**Kick-off: retractable utility knife**

Warehouse packers, floor layers and fitters want a pocket knife for cartons, vinyl and foam that feels like a proper tool. The blade must lock where they set it and go away safely. We plan 500,000 a year. It sells in the middle of the market: cost matters, but a rattling knife will not sell.

**Blade.** It takes the common two-notch trapezoid blade, either end forward: 61.9 mm along the edge, 18.9 mm high and 0.6 mm thick, with notches 3.3 mm wide and 4 mm deep at 6.35 mm pitch. It carries at least two spares.

**Use**
- One thumb works it, in either hand and in a work glove, with no more than 15 N to release the lock.
- There are at least two cutting depths. The deepest shows at least 20 mm of edge; the shallowest shows no more than 12 mm, so that goods inside a carton are spared.
- When put away, the point lies at least 1 mm inside the handle.
- Changing the blade needs a common hand tool at most, and nothing may spring out.

**Loads.** The locked blade takes 100 N along its length, either way, and 100 N bearing down anywhere on the exposed edge. It also takes 30 N sideways, 15 mm out from the handle.

**Size and mass.** Closed, it fits a pouch pocket 170 mm deep, 45 mm wide and 20 mm thick. It weighs no more than 120 g with its blades, and hangs on a 4 mm hook.

**Environment.** Daily use indoors and in vans, with dust, paper fluff and some damp.

**Making it.** We have moulding, machining, presswork and an assembly hall. Regional suppliers offer castings, extrusions, springs, turned parts, heat treatment, plating, painting, blades and fasteners.

---

## What the cuts ask of the lock

The worst cases are 100 N along the blade, 100 N at the very point of its edge, and 30 N sideways with the blade fully out.

The thumb limit rules out a detent that cams out of its notch. To hold 100 N it would need about 100 N to slide, and the thumb may spend 15 N. The lock therefore has square flanks and is lifted out before it slides.

Depths follow from the stroke. Stops at 0, 8, 16 and 28 mm give 25.5, 17.5 and 9.5 mm of edge, then a point 2.5 mm inside the nose.

## Where everything lies in a 170 mm pocket

The working blade slides in front, one screw sits in the middle and the spares lie behind it. That makes the handle about 153 mm long. The button is on the spine, so it suits either hand.

| Choice | Alternative | Why it loses |
|---|---|---|
| Handle split lengthwise | One-piece cast sleeve | A 150 mm core with 1° of draft a side changes the bore by 2 × 150 × tan 1° = 5.2 mm, so it cannot guide a blade closely |
| One screw, nose hooked shut | A second screw at the nose | It needs a boss beside the 20.5 mm high carrier, hence a taller nose, and a second screw to undo at each blade change |
| Spares behind the screw | Spares under the carrier | The carrier would have to come out to reach them |
| Aluminium shells | Glass-filled nylon | Lighter, but about a tenth as stiff: the same nose would gape about ten times as far |
| Aluminium shells | Zinc shells | The two shells weigh about 78 g; in zinc they would weigh about 190 g, over the limit by themselves |
| Latch spring in one piece with the carrier | Separate latch and spring | More pieces to make and place, 500,000 times a year |

The spares have 0.3 mm of play in their pocket and would rattle there. A foam pad stuck into the cover, 12 × 8 mm and 8 mm thick, is squeezed to about 6.2 mm on top of them. At about 0.02 N/mm² it presses with 96 × 0.02 = 1.9 N, against 0.12 N for the weight of three blades. On the last spare it is still squeezed by 0.6 mm, less the set that foam takes with time, which has to be tested.

## A carrier that is also the spring

The carrier is a channel of 0.7 mm steel. Its flanges stand 19.1 mm apart around the 18.9 mm blade, and two 3 mm pegs enter the notches. A pad 1.3 mm high lifts the blade clear of the bends, so edge and back meet flat steel.

With 100 N at the very point, 18.7 mm ahead of the front top flange, the blade's rear bears on the lower flange 39.8 mm further back. The rear takes 100 × 18.7 / 39.8 = 47 N and the front flange 147 N. These levers travel with the carrier, so they hold at every depth.

The rear top flange runs on as a spring finger. A tab on it, 24.5 mm behind the root, rises into notches in the spine wall. The finger is formed 1.5° high, so it holds the tab in and the button up.

- **Release.** The finger turns 2.9°. The button goes down about 1.1 mm and the tab 1.2 mm, past a tooth 0.85 mm high at the tab's tip.
- **Thumb force.** A rigidly held strip 4.2 mm wide gives 3EI/L³ = 8.1 N/mm at the button. Over 1.6 mm, preload included, that is 13 N with the thumb on the button's middle. The root gives, so I expect 7 to 8 N.
- **Tooth.** The tab bears over 0.7 × 2.1 mm, less its corners: 100 N / 1.2 mm² = 83 MPa.
- **Finger root.** The load acts 6.7 mm to the side of a section 4.15 mm wide: 670 / 2.0 + 100 / 2.9 = about 370 MPa nominal, and about 440 MPa where the strip narrows to 3.6 mm. At the root's inside radius I estimate about 730 MPa, or 900 MPa with the carrier tilted in its play, against a yield near 1,350 MPa at 48 HRC.
- **Finger as a strut.** A push on the blade compresses the finger. With its tab free to dip, it would buckle at about π² × 24,700 / (4 × 24.5²) = 102 N, or less as the root gives. Only preload and friction hold the tab up.

A rocker under the button's head lands on the spine and spares the finger a hard thumb. Cast ribs stop the tab at both ends of the stroke.

## Keeping the nose shut

A 30 N side load 15 mm out presses on the mouth with about 30 × (15 + 36) / 36 = 43 N. That is 73 mm ahead of the screw, with nothing nearer to hold the cover down. So the base has two blocks at the nose corners, and lugs on the cover wedge 2 mm under them on a slope of 0.3. The cover slides forward to engage and the screw then holds it.

Both walls of the track belong to the base, so a small shift of the cover does not change the fit. Blade and carrier have 0.3 mm of side clearance in all.

The screw sets the thickness: 7.5 mm of screw in the base, 4.5 mm under the head and a 3.3 mm head make 15.3 mm, in a handle of 16 mm.

## Materials and processes at 500,000 a year

| Piece | Material | Process | What it asks of the shape |
|---|---|---|---|
| Base half | Aluminium A380 | Die casting with two side cores; drill, tap, tumble, powder coat | 2 mm walls, 3° of draft inside and at least 2° outside, a cored hole for the tap |
| Cover half | Aluminium A380 | Die casting in a plain two-part die; tumble, powder coat | Lugs that grow from the joint plane, so no undercut |
| Carrier | Carbon steel C45, 0.7 mm | Progressive die; harden and temper, tumble, zinc plate and bake | Bend radii of 1.5 thicknesses, reliefs between flanges |
| Button | Zinc | Die casting; tumble, paint, stake | Ribs, neck and stud along one pull |
| Blades, four | Hardened steel, 60 HRC | Bought | The common blade's sizes |
| Screw, M5 × 12 pan head | Nickel-plated steel | Bought | About 1.4 diameters of thread in the aluminium |
| Foam pad | Closed-cell neoprene foam | Bought as sheet with an adhesive back, punched to size | Room between two of the cover's ribs |

The track, joint faces, hooks and thread are masked from the powder. At 0.06 mm a face, it would take 0.12 mm of the 0.3 mm side clearance.

## Putting it together, and opening it again

1. Stake the button to the carrier's finger, and stick the foam pad into the cover.
2. Lay the base hollow side up and drop in three spare blades.
3. Hold the button down and lay the carrier in its track.
4. Lay the blade over the pegs.
5. Set the cover down about 2 mm toward the tail, push it forward under the blocks and drive the screw.

A blade change undoes the last two steps. The sprung tab presses on a wall with 3° of draft, which tends to ease the carrier out. A foot on the carrier bears on the opposite wall just as deep, so a friction of about tan 3° = 0.05 keeps it seated.

## Check against the brief

| Target | Verdict |
|---|---|
| Pocket 170 × 45 × 20 mm | Met: about 153 × 37 × 16 mm, button included |
| 120 g | Met: 106 g calculated, with four blades |
| Common blade, either end forward | Met: 18.9 mm between flanges 19.1 mm apart, 3 mm pegs in 3.3 mm notches, and the blade is symmetrical |
| Two spares | Met: three |
| Two depths; at least 20 mm, at most 12 mm | Met: three depths; 25.5 mm and 9.5 mm, each within 0.4 mm for play |
| Point 1 mm inside | Met: about 2 mm with play taken up |
| Either hand | Met: button central on the spine |
| Release within 15 N, gloved | To be tested: 13 N by calculation with the thumb on the button's middle, before friction; more toward its front. Above 15 N, the finger's preload or width must come down |
| 100 N along the blade and on its edge | To be tested: up to 900 MPa estimated at the finger's root, and up to 1,270 MPa at a peg that bears alone, against 1,350 MPa. The finger's buckling and the front flange under 147 N have to be worked out |
| 30 N sideways | To be tested: about 43 N at the mouth |
| Blade change | Met for the tool, a cross-head screwdriver; that the carrier stays put is to be tested |
| 4 mm hook | Met on a straight arm: 5 mm hole; a tightly curved hook may bind in 13 mm of handle, so the hook's bend must still be settled |
| Dust and damp | To be tested; nothing is sealed |
| Daily use | Not shown: each press bends the finger to about 13 × 20.9 / 0.343 = 790 MPa if its root is rigid; its fatigue life has to be worked out |
| No rattle | Missed: the finger's preload steadies the carrier and the foam pad the spares, but the working blade is loose between flanges and cover. Before release, a light spring must press on it. The model doesn't have that spring: its place and force have to be worked out, and its drag on the slide tested |
| Mid-market cost | Not costed: pieces, masking and assembly have to be priced |

Weak spots still open:
- Tooth engagement falls from 0.85 mm at the tab's tip to 0.74 mm at the top of the tooth, because of the draft.
- If only one peg bears at first, I estimate 1,000 to 1,270 MPa at its root under 100 N. That is too near 1,350 MPa for an estimate: before release, the pegs' roots must be strengthened or the load shown to be shared. This is the first thing to test. Next comes 30 N of thumb against the front stop, with an estimated 1,180 MPa at the finger's root.
- The rims beside the track are 3.5 to 5.5 mm thick where they are not cored out, against 2 mm walls, so porosity needs watching.
- The nose wedges have no play and must be fitted at die try-out.
- The side cores and the masking cost money; the hooked nose and the bare track need them.
- A 63 mm blade fits the carrier but not the spare pocket.
- There is no return spring: the blade stays out until the thumb draws it in.

design.py (build123d, millimetres) builds the pieces and their assembly, and ends with product, the parts list, where each made piece names the folder of its shop programs. Its other words: bodies: what moves as one, the first standing still; joins: how the copies of a body hold; joints: a tree, each at 0 in the pose drawn; after: joints that move first; holds_by: the pair that keeps a setting, or hand, or load; stops: copies that meet at the end of a range; order: each copy with the way it comes from, and how far; show: about six seconds of the product at work; stands: false if it is held, hung or bolted down; set: formed after fitting; limbs: a latch, tab or flap that bends as part of its piece; carries: the load of its use; yearly: how many are made in a year; spec: the ratings, loads, sizes and flows of such a product.

FILE: design.py
"""Retractable utility knife: two die-cast halves, a stamped carrier with a spring latch, and a trapezoid blade."""
import functools
import itertools
import math

from build123d import *


# Knife frame: origin on the screw in the joint plane, x to the tail, y to the spine, z to the cover; blade fully out.

# Blade: standard two-notch trapezoid utility blade, bought
BLADE_EDGE, BLADE_BACK, BLADE_H, BLADE_T = 61.9, 31.75, 18.9, 0.6
BLADE_NOTCH_W, BLADE_NOTCH_DEPTH, BLADE_NOTCH_PITCH = 3.3, 4, 6.35
BEVEL = 10  # degrees a side
BLADE_X, EDGE_Y = -67.7, -9.2  # middle of the cutting edge
BACK_Y = EDGE_Y + BLADE_H
SPARES, SPARE_AT, SPARE_PLAY = 3, (28.4, -10.5), 0.3  # spare blades behind the screw
FOAM_X, FOAM_W, FOAM_Z = (18, 30), 8, (5.95, 5.79)  # the pad that presses on the spares; it ends at the cover's roof, which slopes

# Handle: x, belly y, spine y, half thickness, edge radius
ROWS = [(-90, -12.1, 13.8, 5.5, 2.6), (-75, -13.5, 14.6, 6.4, 3), (-60, -14.7, 15.2, 7.1, 3.6), (-45, -15.6, 15.7, 7.6, 5),
        (-30, -16, 15.9, 7.9, 5.8), (-15, -15.8, 15.9, 8, 6), (0, -14.9, 15.7, 8, 6), (15, -13.6, 15.3, 8, 5.8),
        (30, -12.9, 14.8, 7.8, 5.4), (45, -12.9, 14, 7.4, 4.8), (60, -13.1, 12.7, 6.8, 4.2), (75, -13.2, 11, 6, 4)]
FORE, AFT, DEEP, CLEAR = ROWS[0][0], ROWS[-1][0], 9, 18  # x, x, z and y that lie outside the handle
NOSE_X, NOSE_SLOPE, NOSE_CORNER_Y, NOSE_EDGE_R = -78.5, math.tan(math.radians(30)), 13.5, 0.6
TAIL_X, TAIL_SLOPE, TAIL_END, TAIL_EDGE_R = 64, math.tan(math.radians(32)), 67.5, 1.8
RELIEF_X, RELIEF_Y, RELIEF_EDGE_R = (-43.4, -1.4), 15.1, 1.5  # the flat on the spine under the button
HANG_AT, HANG_D, HANG_MOUTH_D = (61.8, -7.1), 5, 6.3
DRAFT, OUTER_DRAFT = 3, 2
WALL, RIB, CORNER_R, ROOT_R = 2, 1.5, 0.9, 0.5
LAND_Y, CROSS_RIB_X = 5.2, (15, 33, 50)
BELLY_X, BELLY_Y, BELLY_DEPTH = (-45, -11), (-13.8, -12), 3.5  # cores out the belly wall
KEY_Y, KEY_W, KEY_H = 6, 4, 1.8  # aligns the tails on the last cross rib

# Screw: JIS B 1111 pan head, M5 x 12, and its seat in the cover
SCREW_D, SCREW_PITCH, SCREW_L, HEAD_D, HEAD_H = 5, 0.8, 12, 9, 3.3
SEAT_D, RECESS_D = 9.4, 11.5
SEAT_Z, SEAT_BOSS_D, SCREW_HOLE_D, THREAD_MOUTH_D, CORED_D = 4.5, 13, 5.5, 5.6, (3.1, 4)

# Carrier: a channel that takes the standard blade, with a peg for each of its notches
SHEET, BEND_R, TIP_R = 0.7, 1.05, 0.5
CUT_W, CUT_R = 1.5, 0.7  # the relief between two flanges
PLAY, SIDE_PLAY, TIP_PLAY = 0.1, 0.15, 0.4  # over and under the blade; beside blade and web; beside the flanges' tips and the button's neck
PAD_X, PAD_L, PAD_W, PAD_R, PAD_H = -59, 22, 6.4, 2, 1.3  # embossed: it lifts the blade out of the bends, onto the flanges' flats
BLADE_Z = -SIDE_PLAY - BLADE_T / 2
WEB_Z = BLADE_Z - BLADE_T / 2 - PAD_H  # the web's face toward the blade
LEG_Z = WEB_Z + BEND_R  # where the flanges leave their bends
TOP_BEND_Y, LOW_BEND_Y, PEG_BEND_Y = BACK_Y + PLAY - BEND_R, EDGE_Y - PLAY + BEND_R, 6.8
TOP_Y, LOW_Y = TOP_BEND_Y + BEND_R + SHEET, LOW_BEND_Y - BEND_R - SHEET
PEG_W, LIP_Z, WEB_SETBACK = 3, 0.7, 3  # flanges and pegs end at the second; the web ends so far behind the nose
PEGS = [(x - PEG_W / 2, x + PEG_W / 2) for x in (BLADE_X - BLADE_NOTCH_PITCH / 2, BLADE_X + BLADE_NOTCH_PITCH / 2)]
LIP_X = (-80, PEGS[0][0] - CUT_W)  # front top flange: it takes the cutting force
TOP_X, TOP_Z = (PEGS[1][1] + CUT_W, -57), 4.8  # rear top flange: it holds the blade's rear down, and is the finger's root
LOW_X = (-72.2, -40.2)  # lower flange: from the nose, and short of the punch that stakes the button
FOOT_X = (LOW_X[1] + CUT_W, -33.6)  # turned down into the base, opposite the latch tab: it keeps the sprung carrier seated with the cover off

# Latch and track
FINGER_W, FINGER_ROOT_R = 4.6, 1.6
LATCH_X, LATCH_W, LATCH_Z, LATCH_BITE, NOTCH_W = -32.5, 3, 5, 0.85, 3.4  # widths on the joint plane; the tab tapers like its notches
PRESS_ANGLE, PRELOAD_ANGLE = 2.9, 1.5  # the thumb bends the finger by the first; it is formed higher than it sits by the second
SETTINGS = (0, 8, 16, 28)  # how far the blade is drawn in: three cutting depths, and sheathed
STROKE = SETTINGS[-1]
LEAN = math.tan(math.radians(DRAFT))
TRACK_Y = (LOW_Y + LEG_Z * LEAN, TOP_Y + LATCH_Z * LEAN)  # the base's drafted walls: the finger presses its tab on one, the lower flange on the other
TRACK_DEPTH = SHEET + SIDE_PLAY - WEB_Z
TOOTH_Y = TRACK_Y[1] - LATCH_BITE
FOOT_BEND_Y = TRACK_Y[0] + LATCH_Z * LEAN + BEND_R + SHEET  # the foot reaches as deep as the tab, and bears on the lower wall
RACK_X = (LATCH_X - NOTCH_W / 2, LATCH_X + STROKE + NOTCH_W / 2)  # a cross rib at each end stops the latch tab
STOP_X = FOOT_X[1] + STROKE + 5 * PLAY  # the track ends at the screw boss
ROOF_Y = 12.4  # the cover's wall over the finger
SLOT_PLAY = (0.3, 1)  # ahead of the button's neck and behind it; pressed, it leans back, and the tab must still reach the sheathed notch
LEAD_L, LEAD_SLOPE = 1.2, 0.4  # the ramp inside the mouth
NOSE_WALL = WALL * math.hypot(1, NOSE_SLOPE)

# Nose blocks of the base: rear end x, inner face y, side
BLOCKS = [(-71.4, 11.4, 1), (-59.3, -10.4, -1)]
SEAM, SEAM_R = 0.2, 0.7
HOOK_L, HOOK_H, HOOK_SLOPE, HOOK_R = 2, 2.9, 0.3, 0.8  # the cover's lugs wedge under the blocks and draw the nose shut
HOOK_PLAY = 0.4  # ahead of a lug, so that its ramp bears before its tip

# Button
BUTTON_X, BUTTON_L, BUTTON_H, BUTTON_CROWN, BUTTON_GAP, BUTTON_EDGE_R = -36.1, 13, 4, 1.1, 1.6, 0.5
GRIP_RIBS, GRIP_PITCH, GRIP_DEPTH, NECK_L = 7, 1.9, 0.6, 5.8
BUTTON_W, NECK_W = 8, 3
ROCKER_R, ROCKER_H, ROCKER_W = 1.5, 0.6, 6.4  # under the head: it lands on the spine and spares the finger a hard thumb
STUD_L, STUD_W, STUD_PLAY, STAKE_RIM, STAKE_H = 4.4, 1.8, 0.15, 0.35, 0.8  # staking swells the stud to fill its slot
NECK_H = RELIEF_Y + BUTTON_GAP - TOP_Y

STANDING = (Align.CENTER, Align.CENTER, Align.MIN)


def nose(y, behind=0):
    """The point at height y on the slanted nose face, or so far behind it."""
    return NOSE_X + behind - NOSE_SLOPE * y, y


def tail(y, ahead=0):
    return TAIL_X - ahead - TAIL_SLOPE * y, y


def rounded(corners):
    """A face through corners (x, y) or (x, y, radius)."""
    clockwise = sum(a[0] * b[1] - b[0] * a[1] for a, b in zip(corners, corners[1:] + corners[:1])) < 0
    with BuildSketch() as shape:
        Polygon(*[c[:2] for c in corners[::-1 if clockwise else 1]], align=None)
        for x, y, radius in (c for c in corners if len(c) == 3):
            fillet(shape.vertices().sort_by_distance((x, y))[0], radius)
    return shape.face()


def patch(xs, ys, *radius):
    """A rectangle between two x and two y."""
    return rounded([(xs[i], ys[k], *radius) for i, k in ((0, 0), (1, 0), (1, 1), (0, 1))])


def drafted(sketch, depth, draft=DRAFT):
    """A sketch on the joint plane, drawn to a depth with draft."""
    return Part([Solid.extrude_taper(face, (0, 0, depth), draft) for face in sketch.faces()])


def rims(solid):
    """The edges at which drafted walls meet the flowing form."""
    form = solid.faces().filter_by(GeomType.BSPLINE).edges()
    walls = [f for f in solid.faces() if f.geom_type in (GeomType.PLANE, GeomType.CONE) and abs(f.normal_at().Z) < 0.5]
    return ShapeList(e for f in walls for e in f.edges() if e in form)


@functools.cache
def skin(wall=0):
    """The flowing form of one half, before its ends are shaped; with a wall, the room in it."""
    sections = []
    for x, belly, spine, high, radius in ROWS:
        y0, y1, top = belly + wall, spine - wall, high - wall
        corners = [(y0 - LEAN, -1), (y1 + LEAN, -1), (y1 - LEAN * top, top, radius - wall), (y0 + LEAN * top, top, radius - wall)]
        sections.append((Plane.YZ.offset(x) * rounded(corners)).outer_wire())
    return Solid.make_loft(sections)


@functools.cache
def outer():
    """One half, solid, on the +z side of the joint, with its nose, tail and spine relief."""
    ends = rounded([(*nose(-NOSE_CORNER_Y), 2), (-56, -CLEAR), (39, -CLEAR), (*tail(-11.2), 5.8), (*tail(11.8), 13), (33, CLEAR),
                    (RELIEF_X[1] + 8, CLEAR), (RELIEF_X[1], RELIEF_Y, 3), (RELIEF_X[0], RELIEF_Y, 1), (RELIEF_X[0] - 3.5, CLEAR),
                    (-70, CLEAR), (*nose(NOSE_CORNER_Y), 1.6)])
    with BuildPart() as half:
        add(skin())
        add(drafted(Pos(Z=-0.5) * ends, DEEP + 1, OUTER_DRAFT), mode=Mode.INTERSECT)
        for xs, radius in (((FORE, -60), NOSE_EDGE_R), ((-50, 10), RELIEF_EDGE_R), ((45, AFT), TAIL_EDGE_R)):
            fillet(rims(half.part).filter_by_position(Axis.X, *xs), radius)
        split(bisect_by=Plane.XY)
    return half.part


def mouth():
    """The blade's way out of the base, with a ramp that leads it in, and beneath it the way of the lower flange"""
    depth, (x, y) = BLADE_T + 2 * SIDE_PLAY, nose(-LAND_Y - 1, NOSE_WALL)
    ramp = Plane.XZ.offset(-y) * rounded([(x - LEAD_L, depth), (x + LEAD_L, depth), (x + LEAD_L, depth + 2 * LEAD_L * LEAD_SLOPE)])
    with BuildPart() as way:
        add(drafted(patch((FORE, STOP_X), TRACK_Y), depth))
        add(Solid.extrude(ramp, Vector(nose(LAND_Y, NOSE_WALL)) - Vector(x, y)))
        add(drafted(patch((FORE, STOP_X), (TRACK_Y[0], -LAND_Y)), TRACK_DEPTH))
    return way.part


def flange_grooves():
    """Room for the flanges' tips along both edges of the cover's tongue"""
    grooves = [patch((FORE, end_x + 2 * WALL), (face_y, face_y - side * (WALL + 0.5))) for end_x, face_y, side in BLOCKS]
    return drafted(Sketch(grooves), LIP_Z + TIP_PLAY)


def button_slot(ahead=0):
    """Half of it. Its ends take a hard thumb off the finger; the cover's half runs on ahead, for unhooking"""
    ends = (BUTTON_X - NECK_L / 2 - SLOT_PLAY[0] - ahead, BUTTON_X + NECK_L / 2 + STROKE + SLOT_PLAY[1])
    return drafted(patch(ends, (TOP_Y - 1, CLEAR)), NECK_W / 2 + TIP_PLAY)


def shell(room, boss_d, ribs=()):
    """What both halves share: pockets between lands, cross ribs and bosses"""
    ahead, first, last, belly = WALL * math.hypot(1, TAIL_SLOPE), RACK_X[1] + RIB, CROSS_RIB_X[-1], BLOCKS[1][1]
    with BuildSketch() as pockets:
        add(room)
        add(patch((first, last), (-CLEAR, CLEAR)))
        add(rounded([(last, belly), tail(belly, ahead), (*tail(10.2, ahead), 4), (last, 11.2)]))
        for y in (-LAND_Y, LAND_Y):
            add(patch((FORE, RACK_X[1]), (y - RIB / 2, y + RIB / 2)), mode=Mode.SUBTRACT)
        with Locations([(x, 0) for x in CROSS_RIB_X]):
            Rectangle(RIB, 2 * CLEAR, mode=Mode.SUBTRACT)
        for rib in ribs:
            add(rib, mode=Mode.SUBTRACT)
        Circle(boss_d / 2, mode=Mode.SUBTRACT)
        with Locations(HANG_AT):  # boss of the hanging hole, tied into the tail
            SlotCenterPoint((4, -2.5), (0, 0), HANG_D + 2 * WALL, mode=Mode.SUBTRACT)
        fillet(pockets.vertices(), CORNER_R)
    with BuildPart() as half:
        add(outer())
        for pocket in drafted(pockets.sketch, DEEP - WALL).solids():
            pocket &= skin(WALL)
            add(pocket.fillet(ROOT_R, rims(pocket)), mode=Mode.SUBTRACT)
        add(drafted(patch(BELLY_X, BELLY_Y, 0.8), BELLY_DEPTH), mode=Mode.SUBTRACT)
        with Locations(HANG_AT):
            Cone(HANG_D / 2, HANG_MOUTH_D / 2, DEEP - WALL, align=STANDING, mode=Mode.SUBTRACT)
    return half.part


def key_patch(length, width):
    x = CROSS_RIB_X[-1]
    return patch((x - length / 2, x + length / 2), (KEY_Y - width / 2, KEY_Y + width / 2))


def block_patch(end_x, face_y, side, grow=0):
    """The corner of the nose that a block takes."""
    x, y, out = end_x + grow, face_y - side * grow, side * (CLEAR + 3)
    return rounded([(FORE - 1, y), (x, y, SEAM_R + grow), (x, out), (FORE - 1, out)])


def hook(end_x, face_y, side, ahead=0):
    """The cover's lug under a nose block, a wedge that grows out of the tongue; run on ahead, the notch whose roof it bears on."""
    ramp = [(end_x + x, HOOK_H + HOOK_SLOPE * x) for x in (1.5, -HOOK_L - ahead)]
    profile = Plane.XZ.offset(-side * CLEAR) * rounded([(ramp[1][0], -1), (ramp[0][0], -1), ramp[0], (*ramp[1], HOOK_R)])
    with BuildPart() as lug:
        extrude(profile if side > 0 else -profile, amount=CLEAR - abs(face_y) + 0.5, taper=OUTER_DRAFT)
        split(bisect_by=Plane.XY)
    return lug.part


def make_base_half(tapped=True):
    room = rounded([nose(TRACK_Y[0], NOSE_WALL), *[(RACK_X[1], y) for y in TRACK_Y], nose(TRACK_Y[1], NOSE_WALL)])
    front_stop = patch((RACK_X[0] - RIB, RACK_X[0]), (LAND_Y, CLEAR))
    rack = patch(RACK_X, (TOOTH_Y, CLEAR))
    boss_ribs = [patch((STOP_X, RACK_X[1]), (-LAND_Y, LAND_Y)), patch((RACK_X[1] - 1, RACK_X[1]), (-CLEAR, 0))]
    with BuildSketch() as track:  # for the carrier
        add(room)
        add(patch((STOP_X, 0), (-CLEAR, CLEAR)), mode=Mode.SUBTRACT)
        fillet(track.vertices().filter_by_position(Axis.X, FORE, NOSE_X), CORNER_R)
    with BuildSketch() as notches:  # in the latch's rack
        with Locations([(setting, 0) for setting in SETTINGS]):
            add(patch((RACK_X[0], RACK_X[0] + NOTCH_W), (TOOTH_Y - WALL, TRACK_Y[1])))
    with BuildSketch() as store:  # for the spare blades
        add(Pos(SPARE_AT) * blade_outline())
        offset(amount=SPARE_PLAY)
    with BuildPart() as base:
        add(shell(room, 2 * SCREW_D, [front_stop, rack, *boss_ribs]))
        add([mouth(), button_slot()], mode=Mode.SUBTRACT)
        add(drafted(track.sketch, TRACK_DEPTH), mode=Mode.SUBTRACT)
        add(drafted(notches.sketch, LATCH_Z + 2 * SIDE_PLAY), mode=Mode.SUBTRACT)
        add(drafted(store.sketch, SPARES * BLADE_T + SPARE_PLAY), mode=Mode.SUBTRACT)
        Cone(CORED_D[0] / 2, CORED_D[1] / 2, DEEP, align=STANDING, mode=Mode.SUBTRACT)
        mirror(about=Plane.XY, mode=Mode.REPLACE)
        if tapped:  # M5, right through
            CounterSinkHole(SCREW_D / 2, THREAD_MOUTH_D / 2, DEEP, 90)
        for block in BLOCKS:
            add((outer() & drafted(block_patch(*block), DEEP, OUTER_DRAFT)) - hook(*block, HOOK_PLAY))
        add(drafted(key_patch(RIB, KEY_W), KEY_H))
    return base.part


def make_cover_half():
    (spine_x, _, _), (belly_x, belly_y, _) = BLOCKS
    room = rounded([nose(belly_y + WALL, NOSE_WALL), (belly_x + WALL, belly_y + WALL), (belly_x + WALL, belly_y), (RACK_X[1], belly_y),
                    (RACK_X[1], ROOF_Y), (spine_x + WALL, ROOF_Y), (spine_x + WALL, BACK_Y), nose(BACK_Y, NOSE_WALL)])
    with BuildSketch() as plan:  # a tongue runs on between the nose blocks
        add(patch((FORE, AFT), (-CLEAR, CLEAR)))
        for block in BLOCKS:
            add(block_patch(*block, SEAM), mode=Mode.SUBTRACT)
    with BuildPart() as outline:
        add(drafted(plan.sketch, DEEP, OUTER_DRAFT))
        add([hook(*block) for block in BLOCKS])
    with BuildPart() as cover:
        add(shell(room, SEAT_BOSS_D))
        add(outline.part, mode=Mode.INTERSECT)
        add([flange_grooves(), button_slot(HOOK_L + SEAM)], mode=Mode.SUBTRACT)
        add(drafted(key_patch(3 * RIB, KEY_W + 3 * PLAY), KEY_H + 3 * PLAY), mode=Mode.SUBTRACT)
        with BuildSketch(Plane.XZ):  # clearance hole, and a dished recess for the screw's head
            add(rounded([(0, 0), (SCREW_HOLE_D / 2, 0), (SCREW_HOLE_D / 2 + 0.2, SEAT_Z), (SEAT_D / 2, SEAT_Z, 0.2),
                         (SEAT_D / 2 + 0.2, SEAT_Z + HEAD_H, 1.1), (RECESS_D / 2 + 0.5, SEAT_Z + HEAD_H + 0.3), (0, DEEP)]))
        revolve(axis=Axis.Z, mode=Mode.SUBTRACT)
    return cover.part


def blade_outline():
    return rounded([(-BLADE_EDGE / 2, 0), (BLADE_EDGE / 2, 0), (BLADE_BACK / 2, BLADE_H), (-BLADE_BACK / 2, BLADE_H)])


def make_blade():
    with BuildPart() as blade:
        with BuildSketch():
            add(blade_outline())
            with Locations((0, BLADE_H)), GridLocations(BLADE_NOTCH_PITCH, 0, 2, 1):
                SlotOverall(2 * BLADE_NOTCH_DEPTH, BLADE_NOTCH_W, rotation=90, mode=Mode.SUBTRACT)
        extrude(amount=BLADE_T / 2, both=True)
        with BuildSketch(Plane.YZ):  # the edge, ground from both sides
            rise = 2 * BLADE_H * math.tan(math.radians(BEVEL))
            Polygon((0, 0), (2 * BLADE_H, -rise), (2 * BLADE_H, rise), align=None)
        extrude(amount=BLADE_EDGE, both=True, mode=Mode.INTERSECT)
    return blade.part


def make_foam_pad():
    """As it is squeezed between the top spare and the cover's roof; free, it is 8 thick."""
    (x0, x1), (z0, z1) = FOAM_X, FOAM_Z
    with BuildPart() as pad:
        with BuildSketch(Plane.XZ):
            Polygon((x0, -SPARE_PLAY), (x1, -SPARE_PLAY), (x1, z1), (x0, z0), align=None)
        extrude(amount=FOAM_W / 2, both=True)
    return pad.part


def latch_corner(way, z, radius):
    """A corner on the tab's front (-1) or rear (1) flank."""
    return LATCH_X + way * (LATCH_W / 2 + LEAN * z), z, radius


# Corners of the carrier's web (x, y, radius) between its flanges, and of its finger (x, z, radius)
PEG_RELIEF_Y, LOW_RELIEF_Y, SHOULDER_Y, WAIST_Z = PEG_BEND_Y - 0.8, LOW_BEND_Y + 1.1, 7.6, LEG_Z + FINGER_ROOT_R + 0.05
WEB_FRONT = [(x, (NOSE_X + WEB_SETBACK - x) / NOSE_SLOPE, 1) for x in (LOW_X[0], LIP_X[0])]
WEB_REAR = [(TOP_X[1], SHOULDER_Y, 1), (-46, SHOULDER_Y, 2), (FOOT_X[1], 2, 2)]
WEB_LOW = [(FOOT_X[0], LOW_RELIEF_Y, CUT_R), (LOW_X[1], LOW_RELIEF_Y, CUT_R)]
FINGER = [(TOP_X[0], 3.4, 1), (-57.5, TOP_Z, 4), (-53, TOP_Z, 6), (-44, FINGER_W / 2, 6), latch_corner(1, FINGER_W / 2, 2),
          latch_corner(1, -LATCH_Z, 0.4), latch_corner(-1, -LATCH_Z, 0.4), latch_corner(-1, -FINGER_W / 2, TIP_R),
          (-42, -FINGER_W / 2, 5), (-51.5, WAIST_Z, 4), (TOP_X[1], WAIST_Z, FINGER_ROOT_R)]

# The carrier's flanges: ends in x, y of the bend, toward the spine (1) or the belly (-1), z of the tip
TOP_LIPS = [(LIP_X, TOP_BEND_Y, 1, LIP_Z), *[(peg, PEG_BEND_Y, 1, LIP_Z) for peg in PEGS]]
ROOT, FOOT, LOW_LIP = (TOP_X, TOP_BEND_Y, 1, LEG_Z), (FOOT_X, FOOT_BEND_Y, -1, -LATCH_Z), (LOW_X, LOW_BEND_Y, -1, LIP_Z)
FLANGES = [FOOT, *TOP_LIPS, ROOT, LOW_LIP]


def bend_line(xs, y, way, _tip):
    return [(x, y) for x in xs[::way]]


def web_top(ends):
    """The web's corners from its front top flange to the finger's root; ends gives those of a flange."""
    return [corner for lip, after in itertools.pairwise([*TOP_LIPS, ROOT])
            for corner in (*ends(*lip), (lip[0][1], PEG_RELIEF_Y, CUT_R), (after[0][0], PEG_RELIEF_Y, CUT_R))]

def make_carrier():
    with BuildPart() as carrier:
        with BuildSketch(Plane.XY.offset(WEB_Z)):
            add(rounded([*WEB_FRONT, *web_top(bend_line), *bend_line(*ROOT), *WEB_REAR, *bend_line(*FOOT), *WEB_LOW, *bend_line(*LOW_LIP)]))
        extrude(amount=-SHEET)
        for z, mode in ((WEB_Z, Mode.ADD), (WEB_Z - SHEET, Mode.SUBTRACT)):  # the pad, and its hollow
            with BuildSketch(Plane.XY.offset(z)), Locations((PAD_X, 0)):
                RectangleRounded(PAD_L + 2 * PAD_H, PAD_W + 2 * PAD_H, PAD_R + PAD_H)
            extrude(amount=PAD_H, taper=45, mode=mode)
        for (x0, x1), y, way, tip in FLANGES:
            up = 1 if tip > WEB_Z else -1
            z = WEB_Z - SHEET / 2 + up * (BEND_R + SHEET / 2)
            with BuildSketch(Plane.YZ.offset(x0)):  # a quarter bend
                with Locations((y, z)):
                    Circle(BEND_R + SHEET)
                    Circle(BEND_R, mode=Mode.SUBTRACT)
                add(patch((y, way * CLEAR), (z, -up * DEEP)), mode=Mode.INTERSECT)
            extrude(amount=x1 - x0)
            with BuildSketch(Plane.XZ.offset(-y - way * BEND_R)):  # its leg; that of the root runs on as the spring finger
                add(rounded([(x0, z), *(FINGER if tip == LEG_Z else [(x0, tip, TIP_R), (x1, tip, TIP_R)]), (x1, z)]))
            extrude(amount=SHEET, dir=(0, way, 0))
        with BuildSketch(Plane.XZ.offset(-TOP_Y)), Locations((BUTTON_X, 0)):
            SlotOverall(STUD_L, STUD_W)
        extrude(amount=SHEET, mode=Mode.SUBTRACT)
    return carrier.part


def make_button(staked=True):
    """Origin under the neck, z up. Before it is staked, its stud is thinner and longer."""
    crown = (BUTTON_L**2 / 4 + BUTTON_CROWN**2) / (2 * BUTTON_CROWN)
    cast_stud, stud, head = (SlotOverall(STUD_L + more, STUD_W + more) for more in (-STUD_PLAY, 0, 2 * STAKE_RIM))
    grip = []
    for k in range(-GRIP_RIBS, GRIP_RIBS + 1):  # grooves and crests in turn, along the crown
        reach, radius = (crown - GRIP_DEPTH, 0.3) if k % 2 else (crown + 0.2, 0.7)
        turn = k * GRIP_PITCH / 2 / crown
        grip.append((reach * math.sin(turn), NECK_H + BUTTON_H - crown + reach * math.cos(turn), radius))
    with BuildPart() as button:
        with BuildSketch(Plane.XY.offset(NECK_H)):
            RectangleRounded(BUTTON_L, BUTTON_W, 1.5)
        extrude(amount=BUTTON_H + 1, taper=OUTER_DRAFT)
        with BuildSketch(Plane.XZ):
            add(rounded([(-BUTTON_L, 0), *grip, (BUTTON_L, 0)]))
        extrude(amount=BUTTON_W, both=True, mode=Mode.INTERSECT)
        sides = [e for f in button.faces() if 0 < f.normal_at().Z < 0.1 for e in f.edges()]
        fillet([e for e in sides if sides.count(e) == 1], BUTTON_EDGE_R)
        with Locations((0, 0, NECK_H - ROCKER_H + ROCKER_R)):
            Cylinder(ROCKER_R, ROCKER_W, rotation=(90, 0, 0))
        with BuildSketch(Plane.XY.offset(NECK_H)):
            RectangleRounded(NECK_L, NECK_W, 0.5)
        extrude(amount=-NECK_H, taper=1)
        if staked:
            extrude(stud, amount=-SHEET)
            extrude(Pos(Z=-SHEET) * head, amount=-STAKE_H)
        else:
            extrude(cast_stud, amount=-(SHEET * stud.area + STAKE_H * head.area) / cast_stud.area)
    return button.part


def make_screw():
    shank, rim = SCREW_D / 2, (HEAD_D / 2, 1.9)
    with BuildPart() as screw:
        with BuildSketch(Plane.XZ):
            with BuildLine():
                Polyline((0, HEAD_H), (0, -SCREW_L), (shank - 0.5, -SCREW_L), (shank, 0.5 - SCREW_L), (shank, 0), (HEAD_D / 2, 0), rim)
                TangentArc((0, HEAD_H), rim, tangent=(1, 0))
            make_face()
        revolve(axis=Axis.Z)
        with BuildPart(mode=Mode.SUBTRACT):  # cross recess, number 2
            with BuildSketch(Plane.XY.offset(HEAD_H)):
                with PolarLocations(0, 2, angular_range=180):
                    Rectangle(HEAD_D, 1.2)
                Rectangle(2.4, 2.4, rotation=45)
            extrude(amount=-2.8)
            with Locations((0, 0, HEAD_H - 2.8)):
                Cone(0.9, 2.9, 2.8, align=STANDING, mode=Mode.INTERSECT)
    return screw.part


KNIFE = Plane((0, 0, TAIL_END), x_dir=(0, 0, -1), z_dir=(0, -1, 0)).location

if __name__ == "__main__":
    blade = make_blade()
    assembly = Compound(children=[
        KNIFE * make_base_half(),  # Base half-1
        KNIFE * make_cover_half(),  # Cover half-1
        KNIFE * make_carrier(),  # Carrier-1
        KNIFE * Location((BUTTON_X, TOP_Y, 0), (-90, 0, 0)) * make_button(),  # Button-1
        KNIFE * Location((BLADE_X, EDGE_Y, BLADE_Z)) * blade,  # Blade-1
        *[KNIFE * Location((*SPARE_AT, (k + 0.5 - SPARES) * BLADE_T - SPARE_PLAY)) * blade for k in range(SPARES)],  # Blade
        KNIFE * Location((0, 0, SEAT_Z)) * make_screw(),  # Screw-1
        KNIFE * make_foam_pad(),  # Foam pad-1
    ])

FRONT, BACK, UP, DOWN, SPINEWARD = [0, -1, 0], [0, 1, 0], [0, 0, 1], [0, 0, -1], [1, 0, 0]
product = {
    "name": "Retractable utility knife",
    "yearly": 500000,
    "pieces": {
        "Base half": {"folder": "base_half", "material": "aluminium A380", "finish": "#dadae2 paint",  # silver powder coat on both halves
                      "threads": [{"male": False, "d": SCREW_D, "pitch": SCREW_PITCH, "from": [0, 0, 0], "to": [0, 0, -max(row[3] for row in ROWS)]}]},
        "Cover half": {"folder": "cover_half", "material": "aluminium A380", "finish": "#dadae2 paint"},
        "Carrier": {"folder": "carrier", "material": "steel C45", "finish": "zinc steel"},
        "Button": {"folder": "button", "material": "zinc", "finish": "#cfcfd4 paint", "set": True},
        "Blade": {"bought": "trapezoid utility blade 61.9 x 18.9 x 0.6, two notches, SK5 hardened to 60 HRC, ground and honed", "material": "steel", "finish": "steel", "grams": 4},
        "Screw": {"bought": "pan head screw JIS B 1111 M5x12, cross recess, nickel plated", "material": "steel", "finish": "nickel", "grams": 3,
                  "threads": [{"male": True, "d": SCREW_D, "pitch": SCREW_PITCH, "from": [0, 0, 0], "to": [0, 0, -SCREW_L]}]},
        "Foam pad": {"bought": "closed-cell neoprene foam sheet 8 thick, adhesive back, punched to 12 x 8", "material": "rubber", "finish": "#2b2b2d rubber", "grams": 0.2},
    },
    "bodies": {"handle": ["Base half-1", "Cover half-1", "Screw-1", "Foam pad-1"], "slider": ["Carrier-1", "Button-1", "Blade-1"]},
    "joins": [["Button-1", "Carrier-1", "stake"], ["Foam pad-1", "Cover half-1", "glue"]],
    "joints": [{"name": "retract", "type": "slide", "on": "handle", "moves": "slider", "at": [0, 0, TAIL_END - LATCH_X], "axis": DOWN,
                "range": [0, STROKE], "after": {"latch": PRESS_ANGLE}, "holds_by": ["latch", "Base half-1"]}],  # it catches at the four settings and rubs on a tooth between them
    "limbs": [{"name": "latch", "of": "Carrier-1", "box": [[TOP_X[1], TOP_Y - SHEET - PLAY, -DEEP], [0, CLEAR, DEEP]],
               "at": [TOP_Y - SHEET / 2, 0, TAIL_END - TOP_X[1]], "axis": BACK, "range": [0, PRESS_ANGLE], "with": ["Button-1"]}],
    "stops": [*[{"joint": "retract", "at": at, "between": ["Carrier-1", "Base half-1"]} for at in (0, STROKE)],
              {"joint": "latch", "at": PRESS_ANGLE, "between": ["Button-1", "Base half-1"]}],
    "order": [
        {"put": ["Base half-1"]},
        *[{"put": [f"Blade-{k + 2}"], "from": FRONT, "travel": 15} for k in range(SPARES)],
        {"group": "lid", "steps": [{"put": ["Cover half-1"]}, {"put": ["Foam pad-1"], "from": BACK, "travel": 15}]},
        {"group": "slider", "steps": [{"put": ["Carrier-1"]}, {"put": ["Button-1"], "from": SPINEWARD, "travel": 10}]},
        {"put": ["@slider"], "from": FRONT, "travel": 20},  # the button is held down against the finger's preload as it goes in
        {"put": ["Blade-1"], "from": FRONT, "travel": 15},
        {"put": ["@lid"], "path": [[0, 0, -HOOK_L - SEAM], [0, -20, 0]]},
        {"put": ["Screw-1"], "from": FRONT, "travel": 20},  # to change the blade, the last three steps are undone
    ],
    "show": [step for at in (STROKE, SETTINGS[2], 0) for step in (
        {"move": {"latch": PRESS_ANGLE}, "seconds": 0.4}, {"move": {"retract": at}, "seconds": 1.2}, {"move": {"latch": 0}, "seconds": 0.4})],
    "carries": [{"on": ["Blade-1"], "newtons": 100, "way": DOWN}],
    "stands": False,
    "spec": {"size": [166, 37, 16], "grams": 106,
             "loads": [{"on": "Blade-1", "newtons": newtons, "way": way, "at": [EDGE_Y, -BLADE_Z, TAIL_END - NOSE_X + 10]}
                       for newtons, way in ((100, SPINEWARD), (100, UP), (30, FRONT))]},  # bearing down, drawing and levering sideways
}
